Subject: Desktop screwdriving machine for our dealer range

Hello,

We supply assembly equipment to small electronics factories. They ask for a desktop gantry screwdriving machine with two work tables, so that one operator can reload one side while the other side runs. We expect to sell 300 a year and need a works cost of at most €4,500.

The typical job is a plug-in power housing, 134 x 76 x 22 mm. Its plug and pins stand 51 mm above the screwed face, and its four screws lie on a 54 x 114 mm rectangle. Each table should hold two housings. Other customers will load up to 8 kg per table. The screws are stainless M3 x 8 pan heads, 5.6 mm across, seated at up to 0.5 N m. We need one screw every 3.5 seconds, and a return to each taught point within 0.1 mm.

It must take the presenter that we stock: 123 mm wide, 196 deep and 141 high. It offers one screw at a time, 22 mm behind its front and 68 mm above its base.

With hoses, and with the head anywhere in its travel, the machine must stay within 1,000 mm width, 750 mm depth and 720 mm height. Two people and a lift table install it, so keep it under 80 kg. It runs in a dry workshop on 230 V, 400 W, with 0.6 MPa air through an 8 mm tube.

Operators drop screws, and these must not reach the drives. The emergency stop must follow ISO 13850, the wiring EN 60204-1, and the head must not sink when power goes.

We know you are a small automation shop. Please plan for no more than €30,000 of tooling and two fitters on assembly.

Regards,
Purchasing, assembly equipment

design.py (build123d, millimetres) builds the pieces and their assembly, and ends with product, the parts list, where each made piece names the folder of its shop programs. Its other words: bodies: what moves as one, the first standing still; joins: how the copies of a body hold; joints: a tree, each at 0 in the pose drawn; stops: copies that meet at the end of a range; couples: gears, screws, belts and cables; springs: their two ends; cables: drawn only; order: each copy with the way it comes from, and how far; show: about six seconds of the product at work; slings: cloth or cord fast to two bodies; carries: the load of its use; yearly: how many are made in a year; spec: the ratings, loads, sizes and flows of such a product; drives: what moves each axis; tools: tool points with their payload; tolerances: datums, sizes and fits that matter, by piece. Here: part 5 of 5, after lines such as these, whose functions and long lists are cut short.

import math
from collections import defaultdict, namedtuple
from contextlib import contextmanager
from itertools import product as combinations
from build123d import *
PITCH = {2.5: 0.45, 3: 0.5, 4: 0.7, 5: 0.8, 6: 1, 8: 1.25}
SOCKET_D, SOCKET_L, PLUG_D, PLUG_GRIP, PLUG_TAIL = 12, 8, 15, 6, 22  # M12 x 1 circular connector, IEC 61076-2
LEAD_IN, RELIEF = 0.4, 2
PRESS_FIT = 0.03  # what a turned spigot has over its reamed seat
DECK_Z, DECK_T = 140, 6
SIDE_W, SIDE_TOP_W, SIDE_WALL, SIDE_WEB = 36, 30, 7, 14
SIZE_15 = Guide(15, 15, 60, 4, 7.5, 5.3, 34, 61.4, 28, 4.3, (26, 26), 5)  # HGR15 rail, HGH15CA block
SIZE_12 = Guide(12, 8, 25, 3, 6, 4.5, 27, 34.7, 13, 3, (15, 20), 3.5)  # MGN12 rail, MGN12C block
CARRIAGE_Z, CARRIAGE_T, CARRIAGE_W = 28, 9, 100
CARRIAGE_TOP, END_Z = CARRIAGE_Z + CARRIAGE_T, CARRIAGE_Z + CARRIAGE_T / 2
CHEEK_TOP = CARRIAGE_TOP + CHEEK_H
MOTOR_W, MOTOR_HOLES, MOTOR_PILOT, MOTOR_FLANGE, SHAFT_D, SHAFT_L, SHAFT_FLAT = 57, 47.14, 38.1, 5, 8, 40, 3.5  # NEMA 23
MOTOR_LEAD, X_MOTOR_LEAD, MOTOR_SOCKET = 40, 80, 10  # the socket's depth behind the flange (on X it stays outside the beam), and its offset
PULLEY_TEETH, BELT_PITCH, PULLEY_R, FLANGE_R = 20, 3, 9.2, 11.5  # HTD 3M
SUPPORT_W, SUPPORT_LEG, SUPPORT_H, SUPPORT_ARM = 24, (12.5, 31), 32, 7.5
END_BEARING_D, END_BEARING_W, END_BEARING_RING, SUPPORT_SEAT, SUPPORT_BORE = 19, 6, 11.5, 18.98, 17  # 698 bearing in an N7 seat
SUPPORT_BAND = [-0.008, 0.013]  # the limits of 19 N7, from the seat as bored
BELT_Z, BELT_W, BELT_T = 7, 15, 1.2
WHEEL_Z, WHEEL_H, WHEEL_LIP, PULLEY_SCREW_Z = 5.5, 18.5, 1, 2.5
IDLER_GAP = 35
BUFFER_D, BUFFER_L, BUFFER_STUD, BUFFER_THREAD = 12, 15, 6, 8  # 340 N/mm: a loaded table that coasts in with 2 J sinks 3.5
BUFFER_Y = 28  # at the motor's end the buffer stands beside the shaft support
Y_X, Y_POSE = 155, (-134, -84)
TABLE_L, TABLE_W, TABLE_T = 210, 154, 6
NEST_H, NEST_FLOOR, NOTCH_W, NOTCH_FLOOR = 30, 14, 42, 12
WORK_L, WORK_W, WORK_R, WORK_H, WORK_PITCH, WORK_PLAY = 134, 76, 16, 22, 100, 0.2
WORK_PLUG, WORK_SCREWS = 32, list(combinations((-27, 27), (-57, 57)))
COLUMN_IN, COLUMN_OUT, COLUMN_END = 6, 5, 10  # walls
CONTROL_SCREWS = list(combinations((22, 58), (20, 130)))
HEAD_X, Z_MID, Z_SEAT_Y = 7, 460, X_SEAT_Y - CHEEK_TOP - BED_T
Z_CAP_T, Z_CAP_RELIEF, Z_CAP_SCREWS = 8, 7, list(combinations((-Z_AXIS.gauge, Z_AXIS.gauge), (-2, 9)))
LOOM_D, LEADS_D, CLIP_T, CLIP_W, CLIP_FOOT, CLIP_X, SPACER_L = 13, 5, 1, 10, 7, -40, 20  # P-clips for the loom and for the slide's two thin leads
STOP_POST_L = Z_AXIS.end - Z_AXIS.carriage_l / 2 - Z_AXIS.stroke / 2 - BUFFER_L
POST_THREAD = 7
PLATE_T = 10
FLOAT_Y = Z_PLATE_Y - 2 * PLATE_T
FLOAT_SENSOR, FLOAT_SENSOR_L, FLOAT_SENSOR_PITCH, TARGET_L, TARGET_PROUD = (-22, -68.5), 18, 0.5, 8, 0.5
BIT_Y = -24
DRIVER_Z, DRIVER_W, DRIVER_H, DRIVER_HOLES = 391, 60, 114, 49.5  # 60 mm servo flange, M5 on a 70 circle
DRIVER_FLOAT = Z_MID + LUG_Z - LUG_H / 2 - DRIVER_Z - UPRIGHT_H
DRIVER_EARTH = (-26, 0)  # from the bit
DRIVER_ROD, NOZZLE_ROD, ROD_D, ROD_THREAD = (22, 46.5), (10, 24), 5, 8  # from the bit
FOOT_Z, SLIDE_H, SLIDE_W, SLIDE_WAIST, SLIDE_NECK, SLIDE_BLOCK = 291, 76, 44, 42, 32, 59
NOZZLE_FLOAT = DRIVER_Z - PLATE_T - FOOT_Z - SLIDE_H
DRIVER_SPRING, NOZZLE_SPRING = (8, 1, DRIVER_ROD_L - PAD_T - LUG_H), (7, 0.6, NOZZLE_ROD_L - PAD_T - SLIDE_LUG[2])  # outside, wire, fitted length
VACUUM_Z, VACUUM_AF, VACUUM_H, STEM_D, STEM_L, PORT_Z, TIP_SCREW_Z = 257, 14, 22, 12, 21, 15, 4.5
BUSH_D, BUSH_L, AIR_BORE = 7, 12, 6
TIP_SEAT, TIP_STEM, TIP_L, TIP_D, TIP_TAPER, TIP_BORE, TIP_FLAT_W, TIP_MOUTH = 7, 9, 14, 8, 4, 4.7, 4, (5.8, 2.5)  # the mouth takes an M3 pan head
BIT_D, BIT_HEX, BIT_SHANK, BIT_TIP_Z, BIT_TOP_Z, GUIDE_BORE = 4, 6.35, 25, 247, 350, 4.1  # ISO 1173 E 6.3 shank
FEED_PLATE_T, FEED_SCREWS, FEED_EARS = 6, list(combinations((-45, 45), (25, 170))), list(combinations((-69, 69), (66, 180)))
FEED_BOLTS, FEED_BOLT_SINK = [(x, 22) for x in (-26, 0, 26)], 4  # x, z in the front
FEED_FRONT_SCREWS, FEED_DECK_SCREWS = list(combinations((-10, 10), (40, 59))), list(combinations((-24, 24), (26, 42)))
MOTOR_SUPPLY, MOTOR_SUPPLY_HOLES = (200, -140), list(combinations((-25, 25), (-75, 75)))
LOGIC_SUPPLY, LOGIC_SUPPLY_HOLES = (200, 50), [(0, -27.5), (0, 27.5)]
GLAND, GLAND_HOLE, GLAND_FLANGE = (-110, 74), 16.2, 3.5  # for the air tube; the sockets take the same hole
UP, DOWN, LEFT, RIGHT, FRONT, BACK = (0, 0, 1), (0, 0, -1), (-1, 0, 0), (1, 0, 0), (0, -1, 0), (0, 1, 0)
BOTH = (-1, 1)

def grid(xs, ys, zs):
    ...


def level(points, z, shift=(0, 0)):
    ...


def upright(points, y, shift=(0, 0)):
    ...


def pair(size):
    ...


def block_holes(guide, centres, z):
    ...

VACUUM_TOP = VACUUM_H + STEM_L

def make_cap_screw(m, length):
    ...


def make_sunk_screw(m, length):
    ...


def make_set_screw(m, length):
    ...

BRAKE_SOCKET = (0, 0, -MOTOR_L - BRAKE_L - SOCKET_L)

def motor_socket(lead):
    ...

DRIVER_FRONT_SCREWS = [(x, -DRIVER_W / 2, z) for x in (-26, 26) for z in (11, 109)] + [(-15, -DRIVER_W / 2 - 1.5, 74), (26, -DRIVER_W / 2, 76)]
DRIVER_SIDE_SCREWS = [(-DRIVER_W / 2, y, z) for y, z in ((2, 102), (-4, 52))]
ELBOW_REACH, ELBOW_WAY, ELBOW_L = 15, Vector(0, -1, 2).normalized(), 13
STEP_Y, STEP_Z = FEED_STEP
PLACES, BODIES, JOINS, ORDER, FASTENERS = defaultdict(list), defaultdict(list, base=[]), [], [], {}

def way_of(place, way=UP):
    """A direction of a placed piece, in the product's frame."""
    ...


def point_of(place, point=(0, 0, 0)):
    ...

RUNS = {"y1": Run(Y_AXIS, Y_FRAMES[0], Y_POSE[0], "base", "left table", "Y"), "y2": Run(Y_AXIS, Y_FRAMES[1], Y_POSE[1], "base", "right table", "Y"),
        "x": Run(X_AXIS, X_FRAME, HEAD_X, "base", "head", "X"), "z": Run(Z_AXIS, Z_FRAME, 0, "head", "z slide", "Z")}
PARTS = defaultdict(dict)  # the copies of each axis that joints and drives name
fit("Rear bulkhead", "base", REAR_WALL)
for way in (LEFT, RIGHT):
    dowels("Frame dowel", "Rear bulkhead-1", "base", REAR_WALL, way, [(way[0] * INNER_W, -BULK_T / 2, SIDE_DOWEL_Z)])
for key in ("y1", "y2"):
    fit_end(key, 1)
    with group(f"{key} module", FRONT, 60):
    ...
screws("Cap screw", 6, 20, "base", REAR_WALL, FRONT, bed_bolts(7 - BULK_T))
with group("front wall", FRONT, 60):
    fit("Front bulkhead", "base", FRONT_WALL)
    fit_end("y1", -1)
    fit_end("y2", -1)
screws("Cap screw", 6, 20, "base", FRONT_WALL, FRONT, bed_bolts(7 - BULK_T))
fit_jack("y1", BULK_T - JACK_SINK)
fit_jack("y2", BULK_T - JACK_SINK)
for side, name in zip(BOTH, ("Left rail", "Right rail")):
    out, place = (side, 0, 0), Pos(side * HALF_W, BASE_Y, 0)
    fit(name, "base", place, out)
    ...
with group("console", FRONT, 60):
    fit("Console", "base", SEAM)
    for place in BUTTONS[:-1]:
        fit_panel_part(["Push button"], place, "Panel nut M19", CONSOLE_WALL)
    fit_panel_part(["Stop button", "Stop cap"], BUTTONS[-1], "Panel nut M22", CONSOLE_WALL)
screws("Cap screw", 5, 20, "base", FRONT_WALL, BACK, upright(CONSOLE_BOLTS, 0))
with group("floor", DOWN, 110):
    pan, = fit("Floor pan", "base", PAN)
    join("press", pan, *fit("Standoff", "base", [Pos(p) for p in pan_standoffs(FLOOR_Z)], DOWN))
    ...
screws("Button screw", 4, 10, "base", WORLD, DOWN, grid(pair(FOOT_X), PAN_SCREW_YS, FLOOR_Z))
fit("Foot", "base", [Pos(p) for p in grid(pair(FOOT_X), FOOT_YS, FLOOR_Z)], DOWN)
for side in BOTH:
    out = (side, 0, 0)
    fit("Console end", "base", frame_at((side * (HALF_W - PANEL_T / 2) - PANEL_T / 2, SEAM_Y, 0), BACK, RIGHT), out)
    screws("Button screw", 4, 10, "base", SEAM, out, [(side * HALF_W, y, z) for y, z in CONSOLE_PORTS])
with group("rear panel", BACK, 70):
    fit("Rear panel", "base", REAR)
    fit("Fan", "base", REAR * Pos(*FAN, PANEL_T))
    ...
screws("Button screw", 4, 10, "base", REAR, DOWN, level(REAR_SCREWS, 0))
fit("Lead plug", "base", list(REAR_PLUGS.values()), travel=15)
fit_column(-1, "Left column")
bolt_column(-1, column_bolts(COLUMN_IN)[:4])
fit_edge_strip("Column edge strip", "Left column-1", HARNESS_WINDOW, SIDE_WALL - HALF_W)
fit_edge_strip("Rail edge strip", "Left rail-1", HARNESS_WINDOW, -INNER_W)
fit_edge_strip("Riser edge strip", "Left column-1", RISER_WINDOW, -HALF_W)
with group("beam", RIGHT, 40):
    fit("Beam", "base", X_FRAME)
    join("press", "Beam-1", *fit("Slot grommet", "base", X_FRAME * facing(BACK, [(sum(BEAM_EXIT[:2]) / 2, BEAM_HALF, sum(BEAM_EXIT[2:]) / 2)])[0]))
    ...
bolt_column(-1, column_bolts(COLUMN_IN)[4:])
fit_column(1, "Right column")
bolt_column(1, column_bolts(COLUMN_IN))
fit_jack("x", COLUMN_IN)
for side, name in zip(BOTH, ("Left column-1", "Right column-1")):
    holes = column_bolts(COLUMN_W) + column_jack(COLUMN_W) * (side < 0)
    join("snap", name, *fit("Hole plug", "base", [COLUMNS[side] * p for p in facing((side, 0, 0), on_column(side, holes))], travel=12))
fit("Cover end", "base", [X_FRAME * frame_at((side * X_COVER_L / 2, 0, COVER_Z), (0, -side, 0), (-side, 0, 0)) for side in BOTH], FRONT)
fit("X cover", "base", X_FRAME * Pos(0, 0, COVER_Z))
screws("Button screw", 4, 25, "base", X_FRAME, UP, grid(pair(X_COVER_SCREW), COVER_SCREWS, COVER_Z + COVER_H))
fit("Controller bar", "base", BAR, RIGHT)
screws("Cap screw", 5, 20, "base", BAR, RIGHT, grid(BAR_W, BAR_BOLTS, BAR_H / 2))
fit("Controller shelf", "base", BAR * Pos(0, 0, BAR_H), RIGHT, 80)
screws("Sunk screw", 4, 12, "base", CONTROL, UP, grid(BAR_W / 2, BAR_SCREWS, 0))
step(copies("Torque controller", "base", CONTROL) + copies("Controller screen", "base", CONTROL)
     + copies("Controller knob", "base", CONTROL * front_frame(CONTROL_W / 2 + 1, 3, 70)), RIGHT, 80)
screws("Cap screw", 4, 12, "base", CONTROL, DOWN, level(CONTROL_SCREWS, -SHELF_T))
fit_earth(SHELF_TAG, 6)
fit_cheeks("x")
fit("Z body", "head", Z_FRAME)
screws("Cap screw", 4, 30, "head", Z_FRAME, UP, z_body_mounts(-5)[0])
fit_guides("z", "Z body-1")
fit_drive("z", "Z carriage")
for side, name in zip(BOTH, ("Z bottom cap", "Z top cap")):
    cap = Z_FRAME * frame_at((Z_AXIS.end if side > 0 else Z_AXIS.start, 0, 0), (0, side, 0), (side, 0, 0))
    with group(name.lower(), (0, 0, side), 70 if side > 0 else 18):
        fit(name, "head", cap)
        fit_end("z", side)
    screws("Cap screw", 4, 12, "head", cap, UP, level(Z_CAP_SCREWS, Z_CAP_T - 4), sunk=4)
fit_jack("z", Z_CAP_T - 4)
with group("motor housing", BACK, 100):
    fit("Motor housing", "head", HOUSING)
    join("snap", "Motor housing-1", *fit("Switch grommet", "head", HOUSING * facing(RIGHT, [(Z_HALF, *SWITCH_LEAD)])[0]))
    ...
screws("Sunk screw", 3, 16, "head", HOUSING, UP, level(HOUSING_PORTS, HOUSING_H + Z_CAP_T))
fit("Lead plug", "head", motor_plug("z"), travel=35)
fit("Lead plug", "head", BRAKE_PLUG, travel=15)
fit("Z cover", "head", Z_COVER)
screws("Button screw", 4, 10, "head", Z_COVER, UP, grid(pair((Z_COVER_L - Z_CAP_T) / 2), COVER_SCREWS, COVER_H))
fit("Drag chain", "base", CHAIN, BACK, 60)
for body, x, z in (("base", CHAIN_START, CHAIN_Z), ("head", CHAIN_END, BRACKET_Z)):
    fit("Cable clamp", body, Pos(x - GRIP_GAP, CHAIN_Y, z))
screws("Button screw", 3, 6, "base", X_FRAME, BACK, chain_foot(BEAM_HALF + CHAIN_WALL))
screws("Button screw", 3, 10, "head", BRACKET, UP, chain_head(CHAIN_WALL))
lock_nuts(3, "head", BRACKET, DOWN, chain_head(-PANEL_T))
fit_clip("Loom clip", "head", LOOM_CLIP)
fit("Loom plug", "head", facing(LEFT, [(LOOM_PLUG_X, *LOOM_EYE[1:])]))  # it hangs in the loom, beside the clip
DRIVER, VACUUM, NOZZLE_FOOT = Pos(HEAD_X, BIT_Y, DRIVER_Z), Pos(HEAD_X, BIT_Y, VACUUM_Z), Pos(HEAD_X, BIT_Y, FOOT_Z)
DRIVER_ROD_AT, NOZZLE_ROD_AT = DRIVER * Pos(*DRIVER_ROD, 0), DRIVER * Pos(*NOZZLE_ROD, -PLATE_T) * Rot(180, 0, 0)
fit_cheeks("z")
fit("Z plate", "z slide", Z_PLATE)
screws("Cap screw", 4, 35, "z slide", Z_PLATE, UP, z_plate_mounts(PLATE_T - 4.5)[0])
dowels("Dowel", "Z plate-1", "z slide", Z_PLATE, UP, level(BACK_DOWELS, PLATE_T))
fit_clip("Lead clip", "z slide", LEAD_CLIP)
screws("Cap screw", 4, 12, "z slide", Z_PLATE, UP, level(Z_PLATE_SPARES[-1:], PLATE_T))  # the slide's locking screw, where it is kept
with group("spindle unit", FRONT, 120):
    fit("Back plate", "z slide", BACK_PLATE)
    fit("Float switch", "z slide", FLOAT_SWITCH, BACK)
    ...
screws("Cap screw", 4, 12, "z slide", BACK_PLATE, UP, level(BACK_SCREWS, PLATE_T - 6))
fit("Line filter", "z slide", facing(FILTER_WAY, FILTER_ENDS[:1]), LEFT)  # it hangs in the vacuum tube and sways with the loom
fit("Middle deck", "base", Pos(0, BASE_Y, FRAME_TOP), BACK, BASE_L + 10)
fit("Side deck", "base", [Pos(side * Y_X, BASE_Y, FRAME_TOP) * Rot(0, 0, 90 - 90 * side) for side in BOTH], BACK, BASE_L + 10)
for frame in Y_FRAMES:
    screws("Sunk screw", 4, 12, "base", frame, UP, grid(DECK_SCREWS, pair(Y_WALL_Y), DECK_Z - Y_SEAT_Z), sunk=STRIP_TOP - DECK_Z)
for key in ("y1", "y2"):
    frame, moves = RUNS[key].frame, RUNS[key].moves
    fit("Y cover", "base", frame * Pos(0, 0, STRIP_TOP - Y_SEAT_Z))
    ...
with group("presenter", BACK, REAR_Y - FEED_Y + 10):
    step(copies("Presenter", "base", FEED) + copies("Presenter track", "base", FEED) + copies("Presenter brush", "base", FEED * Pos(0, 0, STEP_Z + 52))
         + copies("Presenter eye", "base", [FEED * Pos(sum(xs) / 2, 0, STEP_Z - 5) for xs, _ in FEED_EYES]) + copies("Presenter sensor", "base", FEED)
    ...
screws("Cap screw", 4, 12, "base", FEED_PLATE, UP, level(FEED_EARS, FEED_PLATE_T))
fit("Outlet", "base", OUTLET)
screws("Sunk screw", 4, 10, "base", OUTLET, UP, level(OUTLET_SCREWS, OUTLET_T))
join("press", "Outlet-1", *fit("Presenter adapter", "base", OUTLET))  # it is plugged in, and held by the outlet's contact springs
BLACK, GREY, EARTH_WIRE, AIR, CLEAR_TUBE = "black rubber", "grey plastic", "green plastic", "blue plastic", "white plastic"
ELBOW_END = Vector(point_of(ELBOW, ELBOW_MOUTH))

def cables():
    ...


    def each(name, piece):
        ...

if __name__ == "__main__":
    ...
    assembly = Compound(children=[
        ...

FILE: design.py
        *each("Cap screw M4x35", make_cap_screw(4, 35)),  # Cap screw M4x35
        *each("Cap screw M5x16", make_cap_screw(5, 16)),  # Cap screw M5x16
        *each("Cap screw M5x20", make_cap_screw(5, 20)),  # Cap screw M5x20
        *each("Cap screw M6x20", make_cap_screw(6, 20)),  # Cap screw M6x20
        *each("Cap screw M6x40", make_cap_screw(6, 40)),  # Cap screw M6x40
        *each("Cap screw M8x20", make_cap_screw(8, 20)),  # Cap screw M8x20
        *each("Set screw M3x4", make_set_screw(3, 4)),  # Set screw M3x4
        *each("Set screw M4x5", make_set_screw(4, 5)),  # Set screw M4x5
        *each("Sunk screw M3x16", make_sunk_screw(3, 16)),  # Sunk screw M3x16
        *each("Sunk screw M4x10", make_sunk_screw(4, 10)),  # Sunk screw M4x10
        *each("Sunk screw M4x12", make_sunk_screw(4, 12)),  # Sunk screw M4x12
        *each("Sunk screw M4x35", make_sunk_screw(4, 35)),  # Sunk screw M4x35
    ])


# ================================================================ The product
def made(folder, material, finish, **more):
    return {"folder": folder, "material": material, "finish": finish, **more}


def bought(name, finish, grams, material=None, **more):
    return {"bought": name, "finish": finish, "grams": grams, **({"material": material} if material else {}), **more}


def thread(male, d, way, points, length, pitch=None):
    """Threads that start at the points and run against way."""
    return [{"male": male, "d": d, "pitch": pitch or PITCH[d], "from": list(p), "to": list(Vector(p) - Vector(way) * length)} for p in points]


def socket_thread(way, mouth):
    return thread(True, SOCKET_D, way, [mouth], SOCKET_L, 1)


def stroke(key):
    run = RUNS[key]
    return [-run.axis.stroke / 2 - run.pose, run.axis.stroke / 2 - run.pose]


def axis_joints(key):
    run = RUNS[key]
    spin = lambda name, x: {"name": f"{key} {name}", "type": "hinge", "on": run.on, "moves": f"{key} {name}", "at": point_of(run.frame, (x, 0, BELT_Z)), "axis": way_of(run.frame)}
    return [{"name": key, "type": "slide", "on": run.on, "moves": run.moves, "at": point_of(run.frame, (run.pose, 0, CARRIAGE_Z)), "axis": way_of(run.frame, RIGHT), "range": stroke(key),
             **({"after": {"x": -Y_X}} if key == "z" else {})},  # Z has its whole stroke over the tables, beside the presenter
            spin("pulley", run.axis.motor), spin("idler", run.axis.start + IDLER_GAP)]


def axis_couples(key):
    parts = PARTS[key]
    return [{"follows": f"{key} pulley", "drive": key, "ratio": -360 / (PULLEY_TEETH * BELT_PITCH), "between": [parts["pulley"], parts["clamp"]], "belt": parts["belt"]},
            {"follows": f"{key} idler", "drive": f"{key} pulley", "between": [parts["idler"], parts["pulley"]], "belt": parts["belt"]}]


def belt_force(newton_metres):
    return round(newton_metres * 2000 * math.pi / (PULLEY_TEETH * BELT_PITCH))


def drive_one(table, hole):
    """Fetch a screw from the presenter and drive it into the front housing on that table; the driver floats 3 and presses the bit with 30 N."""
    x, y, z = point_of(RUNS[table].frame, (RUNS[table].pose - WORK_PITCH / 2 + hole[0], hole[1], CHEEK_TOP + TABLE_T + NEST_FLOOR + WORK_H))
    tip, turns = VACUUM_Z - TIP_L, 1440 * (1 + (table == "y2"))
    return [{"move": {"x": -HEAD_X, "z": 40}, "seconds": 0.5}, {"move": {"z": DECK_Z + FEED_PLATE_T + STEP_Z + 2 - tip}, "seconds": 0.3}, {"move": {"z": 40}, "seconds": 0.3},
            {"move": {"x": x - HEAD_X, table: BIT_Y - y}, "seconds": 0.8}, {"move": {"z": z + 0.5 - tip}, "seconds": 0.3},
            {"move": {"z": z - 8 - tip, "nozzle float": 5.5, "driver float": 3, "spindle": -turns}, "seconds": 0.6, "steady": True}, {"move": {"z": 40, "nozzle float": 0, "driver float": 0}, "seconds": 0.3}]


AL, PROFILE, SHEET_AL, SHEET = "aluminium 6061-T6", "aluminium 6063-T6", "aluminium 5052-H32", "steel DC01"
WHITE, SILVER = "#ecece8 paint", "#d6d8d4 anodised aluminium"
BLACK_PLASTIC, STEEL = "black plastic", "steel"
BELT = "open-ended toothed belt HTD 3M, 15 wide, polyurethane with steel cord"
GUIDE_15, GUIDE_12 = "linear guide, size 15 (HGR15 rail, HGH15CA blocks)", "linear guide, size 12 (MGN12 rail, MGN12C blocks)"
LONG_SHAFT = f"long shaft {SHAFT_D} x {SHAFT_L} with a flat"  # it reaches through the pulley into the support's bearing
STEPPER, X_STEPPER = (f"closed-loop stepper motor NEMA 23, {torque} N m, 48 V 4 A, {LONG_SHAFT}, with encoder" for torque in (1.2, 2))
Z_STEPPER = f"closed-loop stepper motor NEMA 23, 1.2 N m, 48 V 4 A, {LONG_SHAFT}, with encoder and spring-applied brake 1.5 N m, 24 V 5 W"
SERVO, PRESENTER, CONTROLLER = "servo screwdriver motor 200 W, 60 mm flange, with encoder and ball-lock chuck", "screw presenter with rotary disc, 15 V", "torque controller and servo drive 230 V 200 W"
STOP, EDGE_STRIP = "emergency stop switch 22 mm, latching, two positively opening contacts", "rubber edge strip, cut to length, for a wall of "
WORK, ORIGIN = "mains plug-in housing (the customer's work)", [(0, 0, 0)]

product = {
    "name": "Desktop dual-table vacuum screwdriving robot",
    "yearly": 300,
    "pieces": {
        "Left rail": made("left_rail", PROFILE, WHITE),
        "Right rail": made("right_rail", PROFILE, WHITE),
        "Front bulkhead": made("front_bulkhead", AL, SILVER),
        "Rear bulkhead": made("rear_bulkhead", AL, SILVER),
        "Console": made("console", PROFILE, WHITE),
        "Console end": made("console_end", SHEET, WHITE),
        "Floor pan": made("floor_pan", SHEET, WHITE),
        "Supply tray": made("supply_tray", SHEET_AL, "aluminium"),
        "Rear panel": made("rear_panel", SHEET, WHITE),
        "Side deck": made("side_deck", SHEET_AL, SILVER),
        "Middle deck": made("middle_deck", SHEET_AL, SILVER),
        "Presenter plate": made("presenter_plate", SHEET_AL, "black anodised aluminium"),
        "Y bed": made("y_bed", PROFILE, SILVER),
        "Y saddle": made("y_saddle", AL, SILVER),
        "Y cover": made("y_cover", PROFILE, SILVER),
        "Y end plate": made("y_end_plate", SHEET_AL, SILVER),
        "Table": made("table", AL, SILVER),
        "Nest": made("nest", "acetal (POM)", "#f4ebbd plastic"),
        "Cheek": made("cheek", AL, SILVER),
        "Belt clamp": made("belt_clamp", AL, SILVER),
        "Clamp plate": made("clamp_plate", SHEET, "zinc steel"),
        "Shaft support": made("shaft_support", AL, SILVER),
        "Idler slider": made("idler_slider", "steel C45", "blackened steel"),
        "Idler axle": made("idler_axle", "steel C45", "blackened steel"),
        "Idler spacer": made("idler_spacer", "brass C360", "brass"),
        "Home flag": made("home_flag", SHEET, "zinc steel"),
        "Z flag": made("z_flag", SHEET, "zinc steel"),
        "Left column": made("left_column", PROFILE, WHITE),
        "Right column": made("right_column", PROFILE, WHITE),
        "Column cap": made("column_cap", SHEET, WHITE),
        "Beam": made("beam", PROFILE, WHITE),
        "Motor hood": made("motor_hood", SHEET, WHITE),
        "X carriage": made("x_carriage", AL, SILVER),
        "X cover": made("x_cover", PROFILE, WHITE),
        "Cover end": made("cover_end", AL, WHITE),
        "Controller bar": made("controller_bar", AL, WHITE),
        "Controller shelf": made("controller_shelf", SHEET_AL, WHITE),
        "Z body": made("z_body", PROFILE, WHITE),
        "Z carriage": made("z_carriage", AL, SILVER),
        "Z cover": made("z_cover", PROFILE, WHITE),
        "Z top cap": made("z_top_cap", AL, WHITE, threads=thread(False, 4, UP, [(BUFFER_Y, END_Z, Z_CAP_T)], Z_CAP_T)),
        "Z bottom cap": made("z_bottom_cap", AL, WHITE),
        "Motor housing": made("motor_housing", PROFILE, WHITE),
        "Housing floor": made("housing_floor", SHEET, WHITE),
        "Chain bracket": made("chain_bracket", SHEET, WHITE),
        "Stop post": made("stop_post", AL, SILVER, threads=thread(True, 4, UP, ORIGIN, POST_THREAD) + thread(False, 4, UP, [(0, 0, STOP_POST_L)], BUFFER_THREAD)),
        "Z plate": made("z_plate", AL, WHITE),
        "Back plate": made("back_plate", AL, SILVER),
        "Float lug": made("float_lug", AL, SILVER),
        "Driver upright": made("driver_upright", AL, SILVER),
        "Driver shelf": made("driver_shelf", AL, WHITE, threads=thread(False, 4, UP, level([DRIVER_ROD, NOZZLE_ROD, DRIVER_EARTH], 0), PLATE_T)),
        "Driver rod": made("driver_rod", "stainless steel 303", "stainless steel", threads=thread(True, 4, UP, ORIGIN, ROD_THREAD)),
        "Driver spring": made("driver_spring", "stainless steel 304", "stainless steel"),
        "Nozzle slide": made("nozzle_slide", AL, WHITE),
        "Nozzle foot": made("nozzle_foot", AL, WHITE, threads=thread(False, STEM_D, UP, ORIGIN, PLATE_T, 1)),
        "Nozzle rod": made("nozzle_rod", "stainless steel 303", "stainless steel", threads=thread(True, 4, UP, ORIGIN, ROD_THREAD)),
        "Nozzle spring": made("nozzle_spring", "stainless steel 304", "stainless steel"),
        "Vacuum body": made("vacuum_body", "brass C360", "nickel", threads=thread(True, STEM_D, UP, [(0, 0, VACUUM_TOP)], STEM_L - RELIEF, 1)),
        "Guide bush": made("guide_bush", "acetal (POM)", "white plastic"),
        "Nozzle tip": made("nozzle_tip", "stainless steel 303", "stainless steel"),
        "IO board": made("io_board", "FR4", "green plastic"),
        "Y rail": bought(GUIDE_15, STEEL, 680, "steel"),
        "X rail": bought(GUIDE_15, STEEL, 960, "steel"),
        "Z rail": bought(GUIDE_12, STEEL, 150, "steel"),
        "Float rail": bought(GUIDE_12, STEEL, 104, "steel"),
        "Guide block 15": bought(GUIDE_15, STEEL, 180, "steel", threads=thread(False, 4, UP, block_holes(SIZE_15, [(0, 0)], SIZE_15.block_h), SIZE_15.tap_depth)),
        "Guide block 12": bought(GUIDE_12, STEEL, 34, "steel", threads=thread(False, 3, UP, block_holes(SIZE_12, [(0, 0)], SIZE_12.block_h), SIZE_12.tap_depth)),
        "Stepper": bought(STEPPER, "black paint", 820, threads=socket_thread(RIGHT, motor_socket(MOTOR_LEAD))),
        "Stepper shaft": bought(STEPPER, STEEL, 33, "steel"),
        "X motor": bought(X_STEPPER, "black paint", 1170, threads=socket_thread(RIGHT, motor_socket(X_MOTOR_LEAD))),
        "X motor shaft": bought(X_STEPPER, STEEL, 33, "steel"),
        "Z motor": bought(Z_STEPPER, "black paint", 1150, threads=socket_thread(RIGHT, motor_socket(MOTOR_LEAD)) + socket_thread(DOWN, BRAKE_SOCKET)),
        "Z motor shaft": bought(Z_STEPPER, STEEL, 33, "steel"),
        "Lead plug": bought("circular cable plug M12, coded for its circuit", BLACK_PLASTIC, 12, threads=thread(False, SOCKET_D, UP, ORIGIN, PLUG_GRIP, 1)),
        "Pulley": bought("toothed pulley HTD 3M, 20 teeth, for a 15 mm belt, bore 8", "aluminium", 15, "aluminium", threads=thread(False, 4, RIGHT, [(9, 0, PULLEY_SCREW_Z)], 5) + thread(False, 4, BACK, [(0, 9, PULLEY_SCREW_Z)], 5)),
        "Idler wheel": bought("toothed idler pulley HTD 3M, 20 teeth, for a 15 mm belt, bore 13", "aluminium", 9, "aluminium"),
        "Y belt": bought(BELT, BLACK, 30, "TPU", flexible=True),
        "X belt": bought(BELT, BLACK, 43, "TPU", flexible=True),
        "Z belt": bought(BELT, BLACK, 17, "TPU", flexible=True),
        "Bearing inner ring": {"bought": "BEARING 686"},
        "Bearing outer ring": {"bought": "BEARING 686"},
        "Support inner ring": {"bought": "BEARING 698"},
        "Support outer ring": {"bought": "BEARING 698"},
        "Buffer": bought("polyurethane buffer 12 x 15, 95 Shore A, with M4 stud", BLACK, 4, threads=thread(True, 4, UP, ORIGIN, BUFFER_STUD)),
        "Home switch": bought("slotted optical sensor 24 V, slot 5 x 9, with a plug-in lead", BLACK_PLASTIC, 4),

        "Float switch": bought("inductive proximity sensor M5 x 0.5, 1.5 mm range, 24 V, with an angled plug-in lead", STEEL, 4, threads=thread(True, 5, UP, ORIGIN, 14, FLOAT_SENSOR_PITCH)),
        "Switch nut": {"bought": "ISO4035 M5x0.5"},
        "Target pin": {"bought": "ISO2338 6x8"},
        "Float pad": bought("polyurethane damping washer 5 x 12 x 3, 80 Shore A", BLACK, 0.3, "TPU"),
        "Pad washer": bought("heavy washer DIN 7349 M4", "zinc steel", 1.2, "steel"),
        "Drag chain": bought("drag chain 15 x 40, radius 48, with two dividers and end links", BLACK_PLASTIC, 360, "PA6"),
        "Cable clamp": bought("strain relief clamp for a drag chain 40 wide, with split inserts", BLACK_PLASTIC, 10, "PA6"),
        "Loom clip": bought("P-clip 13", BLACK_PLASTIC, 1, "PA6"),
        "Lead clip": bought("P-clip 5", "white plastic", 0.5, "PA6"),
        "Clip spacer": bought("hexagon spacer M4 x 20, male and female", "nickel", 7, "brass", threads=thread(True, 4, UP, ORIGIN, 6) + thread(False, 4, UP, [(0, 0, SPACER_L)], 8)),
        "Loom plug": bought("in-line plug and socket 18 mm, with power, earth and signal contacts", BLACK_PLASTIC, 25),
        "Driver": bought(SERVO, "#1b1b1e paint", 1070, threads=thread(False, 5, DOWN, grid(pair(DRIVER_HOLES / 2), pair(DRIVER_HOLES / 2), 0), 8)
                         + thread(False, 2.5, FRONT, DRIVER_FRONT_SCREWS, 5) + thread(False, 2.5, LEFT, DRIVER_SIDE_SCREWS, 5)),
        "Driver top": bought(SERVO, SILVER, 14),
        "Driver nose": bought(SERVO, SILVER, 70),
        "Driver spindle": bought(SERVO, STEEL, 100, "steel"),
        "Bit": bought("screwdriver bit PH1, E 6.3 shank, 4 mm blade, hardened", "blackened steel", 14, "steel"),
        "Vacuum elbow": bought("push-in elbow M5 for 4 mm tube", BLACK_PLASTIC, 5, threads=thread(True, 5, LEFT, ORIGIN, 4)),
        "Elbow ring": bought("push-in elbow M5 for 4 mm tube", "#2848e0 plastic", 1),
        "Line filter": bought("in-line vacuum filter for 4 mm tube", "white plastic", 10),
        "Height nut": {"bought": "ISO4035 M12x1"},
        "Lock nut M4": {"bought": "ISO10511 M4"},
        "Lock nut M3": {"bought": "ISO10511 M3"},
        "Stud M4": {"bought": "STUD M4x12"},
        "Stud M3": {"bought": "STUD M3x10"},
        "Nut M3": {"bought": "ISO4032 M3"},
        "Cheek dowel": {"bought": "ISO2338 4x35"},
        "Nest dowel": {"bought": "ISO2338 4x16"},
        "Dowel": {"bought": "ISO2338 4x16"},
        "Frame dowel": {"bought": "ISO2338 6x16"},
        "Standoff": {"bought": "STANDOFF M3x10"},
        "Hole plug": bought("snap-in hole plug 14", BLACK_PLASTIC, 1, "PA6"),
        "Bed grommet": bought("rubber grommet for a 5.5 hole", BLACK, 0.2, "rubber"),
        "Motor grommet": bought("rubber grommet for an 18 hole", BLACK, 0.6, "rubber"),
        "Switch grommet": bought("rubber grommet for a 7 hole", BLACK, 0.2, "rubber"),
        "Slot grommet": bought("square rubber grommet 31 x 31", BLACK, 1, "rubber"),
        "Rail edge strip": bought(f"{EDGE_STRIP}{SIDE_WALL}", BLACK, 2, "rubber"),
        "Column edge strip": bought(f"{EDGE_STRIP}{SIDE_WALL + COLUMN_IN}", BLACK, 3, "rubber"),
        "Riser edge strip": bought(f"{EDGE_STRIP}{COLUMN_IN}", BLACK, 2, "rubber"),
        "Slot cover": bought("cover strip for T-slot 8, cut to length", "#d6d8d4 plastic", 7, "PP"),
        "Foot": bought("rubber machine foot 32 with M8 stud", BLACK, 35, threads=thread(True, 8, DOWN, ORIGIN, 14)),
        "Presenter": bought(PRESENTER, "#ebe9df paint", 2700, threads=thread(False, 4, DOWN, level(FEED_SCREWS, 0), 9)
                            + thread(False, 3, FRONT, upright(FEED_BOLTS, FEED_BOLT_SINK), 7) + thread(False, 2.5, FRONT, upright(FEED_FRONT_SCREWS, 2), 5)),
        "Presenter track": bought(PRESENTER, "#77705f paint", 220, threads=thread(False, 2.5, UP, level(FEED_DECK_SCREWS, STEP_Z - 1), 5)),
        "Presenter brush": bought(PRESENTER, STEEL, 40),
        "Presenter eye": bought(PRESENTER, BLACK_PLASTIC, 5),
        "Presenter sensor": bought(PRESENTER, BLACK_PLASTIC, 2),
        "Presenter lid": bought(PRESENTER, "#2a2622 plastic", 18),
        "Presenter adapter": bought("plug-in mains adapter 230 V to 15 V 1 A", BLACK_PLASTIC, 130),
        "Outlet": bought("flange socket 230 V, CEE 7/3, 50 x 50", BLACK_PLASTIC, 45),
        "Torque controller": bought(CONTROLLER, "#1b1b1e paint", 1900, threads=thread(False, 4, DOWN, level(CONTROL_SCREWS, 0), 8)),
        "Controller screen": bought(CONTROLLER, "#6d7078 plastic", 20),
        "Controller knob": bought(CONTROLLER, "chrome", 4),
        "Work housing": bought(WORK, "#eeeef4 plastic", 75, prop=True),
        "Work pin": bought(WORK, "nickel", 3, prop=True),
        "Push button": bought("push button switch 19 mm, stainless, 24 V", "stainless steel", 18, threads=thread(True, 19, UP, ORIGIN, 18, 1)),
        "Panel nut M19": bought("panel nut M19 x 1", "nickel", 3, threads=thread(False, 19, DOWN, ORIGIN, 3, 1)),
        "Stop button": bought(STOP, "#f0c020 plastic", 25, threads=thread(True, 22, UP, ORIGIN, 16, 1)),
        "Stop cap": bought(STOP, "#d8182a plastic", 6),
        "Panel nut M22": bought("panel nut M22 x 1", BLACK_PLASTIC, 2, threads=thread(False, 22, DOWN, ORIGIN, 4, 1)),
        "Buzzer": bought("flashing buzzer 19 mm, 24 V", BLACK_PLASTIC, 12, threads=thread(True, 19, UP, ORIGIN, 18, 1)),
        "Buzzer lens": bought("flashing buzzer 19 mm, 24 V", "#a01020 plastic", 2),
        "Mains switch": bought("rocker switch KCD4, two poles, 250 V 16 A", BLACK_PLASTIC, 14),
        "Mains rocker": bought("rocker switch KCD4, two poles, 250 V 16 A", "#b81424 plastic", 2),
        "Pendant socket": bought("D-sub socket, nine pins", "nickel", 6),
        "Pendant socket insert": bought("D-sub socket, nine pins", "#1858b8 plastic", 1),
        "Jack post": bought("D-sub jack post M3", "nickel", 1, threads=thread(True, 3, UP, ORIGIN, 7)),
        "Mains inlet": bought("mains inlet IEC C14 with fuse T 4 A and filter, 230 V", BLACK_PLASTIC, 70),
        "Gland": {"bought": "GLAND M16"},
        "Panel socket": bought("circular panel socket M12, coded for its circuit, M16 x 1.5 mounting thread", "nickel", 15,
                               threads=socket_thread(UP, (0, 0, GLAND_FLANGE + SOCKET_L)) + thread(True, 16, UP, ORIGIN, SOCKET_L, 1.5)),
        "Gland nut": bought("gland lock nut M16 x 1.5", BLACK_PLASTIC, 2, threads=thread(False, 16, DOWN, ORIGIN, 5, 1.5)),
        "Fan": bought("fan 60 x 15, 24 V 2 W", BLACK_PLASTIC, 45),
        "Filter regulator": bought("air filter-regulator with gauge, 0.6 MPa", "grey paint", 260),
        "Motor supply": bought("power supply 230 V to 48 V 7.3 A, 350 W", "aluminium", 760, threads=thread(False, 4, DOWN, level(MOTOR_SUPPLY_HOLES, 0), 6)),
        "Logic supply": bought("power supply 230 V to 24 V 3.2 A, 75 W", "aluminium", 300, threads=thread(False, 3, DOWN, level(LOGIC_SUPPLY_HOLES, 0), 6)),
        "Stepper drive": bought("closed-loop stepper driver 48 V 5 A, with brake output", "black paint", 280),
        "Power relay": bought("mini contactor, three poles 16 A for 48 V DC and 230 V AC, with mirror contact, coil 24 V 3 W", "grey plastic", 200),
        "Safety relay": bought("safety relay 24 V, two channels with cross-fault detection, monitored reset, three safe contacts and a signal contact", "#f0c020 plastic", 190),
        "Motion card": bought("four-axis motion controller card, 24 V, NPN inputs and outputs", "green plastic", 160),
        "Air valve": bought("solenoid valve 3/2, 24 V 2 W", "aluminium", 90),
        "Ejector": bought("vacuum ejector with silencer, 0.7 nozzle, -85 kPa, 12 l/min", BLACK_PLASTIC, 30),
        "Vacuum switch": bought("panel vacuum switch with display, 24 V", "grey plastic", 40),
        "Earth tag": bought("earth ring terminal M4", "brass", 1, "brass"),
        **FASTENERS},
    "bodies": dict(BODIES),
    "joins": JOINS,
    # Only their press fits hold the supports' bearings and the guide bush; the bush's also sets its play on the bit.
    "tolerances": {"Shaft support": {"features": [{"at": [SUPPORT_SEAT / 2, 0, SUPPORT_ARM - END_BEARING_W / 2], "size": SUPPORT_BAND}]},
                   "Guide bush": {"features": [{"at": [(BUSH_D + PRESS_FIT) / 2, 0, BUSH_L / 2], "size": "js8"}, {"at": [GUIDE_BORE / 2, 0, BUSH_L / 2], "size": "JS8"}]},
                   "Vacuum body": {"features": [{"at": [BUSH_D / 2, 0, VACUUM_TOP - BUSH_L / 2], "size": "JS7"}]}},
    "joints": [*[joint for key in RUNS for joint in axis_joints(key)],
               {"name": "driver float", "type": "slide", "on": "z slide", "moves": "driver", "at": [HEAD_X, FLOAT_Y, DRIVER_Z], "axis": UP, "range": [0, DRIVER_FLOAT]},
               {"name": "nozzle float", "type": "slide", "on": "driver", "moves": "nozzle", "at": [HEAD_X, FLOAT_Y, FOOT_Z + SLIDE_BLOCK], "axis": UP, "range": [0, NOZZLE_FLOAT]},
               {"name": "spindle", "type": "hinge", "on": "driver", "moves": "spindle", "at": [HEAD_X, BIT_Y, DRIVER_Z], "axis": UP}],
    "stops": [*[{"joint": key, "at": at, "between": [PARTS[key]["carriage"], PARTS[key][side]]} for key in RUNS for side, at in zip(BOTH, stroke(key))],
              {"joint": "driver float", "at": 0, "between": [DRIVER_PAD, "Float lug-1"]},
              {"joint": "driver float", "at": DRIVER_FLOAT, "between": ["Driver upright-1", "Float lug-1"]},
              {"joint": "nozzle float", "at": 0, "between": ["Nozzle slide-1", NOZZLE_PAD]},
              {"joint": "nozzle float", "at": NOZZLE_FLOAT, "between": ["Nozzle slide-1", "Driver shelf-1"]}],
    "couples": [couple for key in RUNS for couple in axis_couples(key)],
    "springs": [{"copy": "Driver spring-1", "from": ["driver", point_of(DRIVER_ROD_AT)], "to": ["z slide", point_of(DRIVER_ROD_AT, (0, 0, DRIVER_SPRING[2]))]},
                {"copy": "Nozzle spring-1", "from": ["driver", point_of(NOZZLE_ROD_AT)], "to": ["nozzle", point_of(NOZZLE_ROD_AT, (0, 0, NOZZLE_SPRING[2]))]}],
    "slings": [["Drag chain-1", "base", "head"]],
    # A stepper's peak is its holding torque, and its rating the two thirds left at speed. Z carries its 32 N slide on the motor, and on the brake without power.
    "drives": [*[{"joint": key, "by": PARTS[key]["motor"], "rated": belt_force(torque * 2 / 3), "peak": belt_force(torque), "speed": speed, "brake": key == "z"}
                 for key, torque, speed in (("y1", 1.2, 600), ("y2", 1.2, 600), ("x", 2, 600), ("z", 1.2, 300))],
               {"joint": "spindle", "by": ["Driver-1", "Driver spindle-1"], "rated": 0.64, "peak": 1.9, "speed": 18000, "brake": False}],
    "tools": [{"on": "Nozzle tip-1", "at": [HEAD_X, BIT_Y, VACUUM_Z - TIP_L], "payload_kg": 0.01},
              *[{"on": PARTS[key]["nest"], "at": point_of(RUNS[key].frame, (RUNS[key].pose, 0, CHEEK_TOP + TABLE_T + NEST_H)), "payload_kg": 8} for key in ("y1", "y2")]],
    "carries": [{"on": [PARTS[key]["nest"]], "newtons": 80} for key in ("y1", "y2")],
    # Supply rails:
    #   230 V, 2 A: fused inlet, mains rocker, then both supplies and the adapter's earthed outlet; through both contactors the torque controller.
    #   48 V, 7.3 A: motor supply, both contactors in series, then the four stepper drives (5 A each at most), each by a 2 x 1 mm2 lead.
    #   24 V, 3.2 A: logic supply to the I/O board (1 A), and from there to motion card, fan, valve, switches and the safety relay with contactors and brake.
    #   15 V, 1 A: adapter to the presenter.
    # Y1, Y2 and X motors with their encoders: drives 1 to 3, each by one 7 mm hybrid cable with a plug at the motor; X climbs the left column.
    # Z motor and brake: drive 4 and its brake output, by a 6 mm cable through the chain; its encoder by a 5 mm one. Both plug in at the motor.
    # Driver's motor (three phases and earth) and encoder: torque controller, by a 6 and a 5 mm cable that plug in at the rear panel and in the loom,
    #   and run through base, column and chain. Start and pass or fail: controller to motion card.
    # Four home switches, float switch, vacuum switch and the presenter's ready signal: optocouplers of the I/O board, and on to the motion card.
    # Stop button: its two contacts, each on its own sheathed lead, hold the safety relay. That has a contact for each contactor's coil and one for the brake's
    #   24 V, so a stop opens the 48 V behind the supply's capacitors and the controller's mains twice over, and sets the Z brake.
    #   Reset acts when its button is let go, and only if both mirror contacts show the contactors open. The signal contact tells the card, through the I/O board.
    # Start, pause and home buttons, buzzer and pendant socket: motion card. Fan and air valve: I/O board.
    # Air, 0.6 MPa: 8 mm tube with the coupling that comes in the box, coupling plug, filter-regulator, valve, ejector. Vacuum: ejector to the vacuum switch, and through column, chain, loom and filter to the nozzle.
    "cables": cables(),
    "order": ORDER,
    "show": [*drive_one("y1", WORK_SCREWS[0]), *drive_one("y2", WORK_SCREWS[0]), {"move": {"x": 0, "y1": 0, "y2": 0}, "seconds": 0.8}],
    "spec": {"grams": 70000, "volts": 230, "watts": 400,
             # The flow is a vacuum of 0.8 bar below the room's air, and its bore the ring between bit and tip
             "flows": [{"of": "air", "bar": 0.8, "in": point_of(VACUUM, (TIP_MOUTH[0] / 2 - 0.4, 0, 1 - TIP_L)), "out": list(ELBOW_END - ELBOW_WAY), "bore": 0.3}]},
}
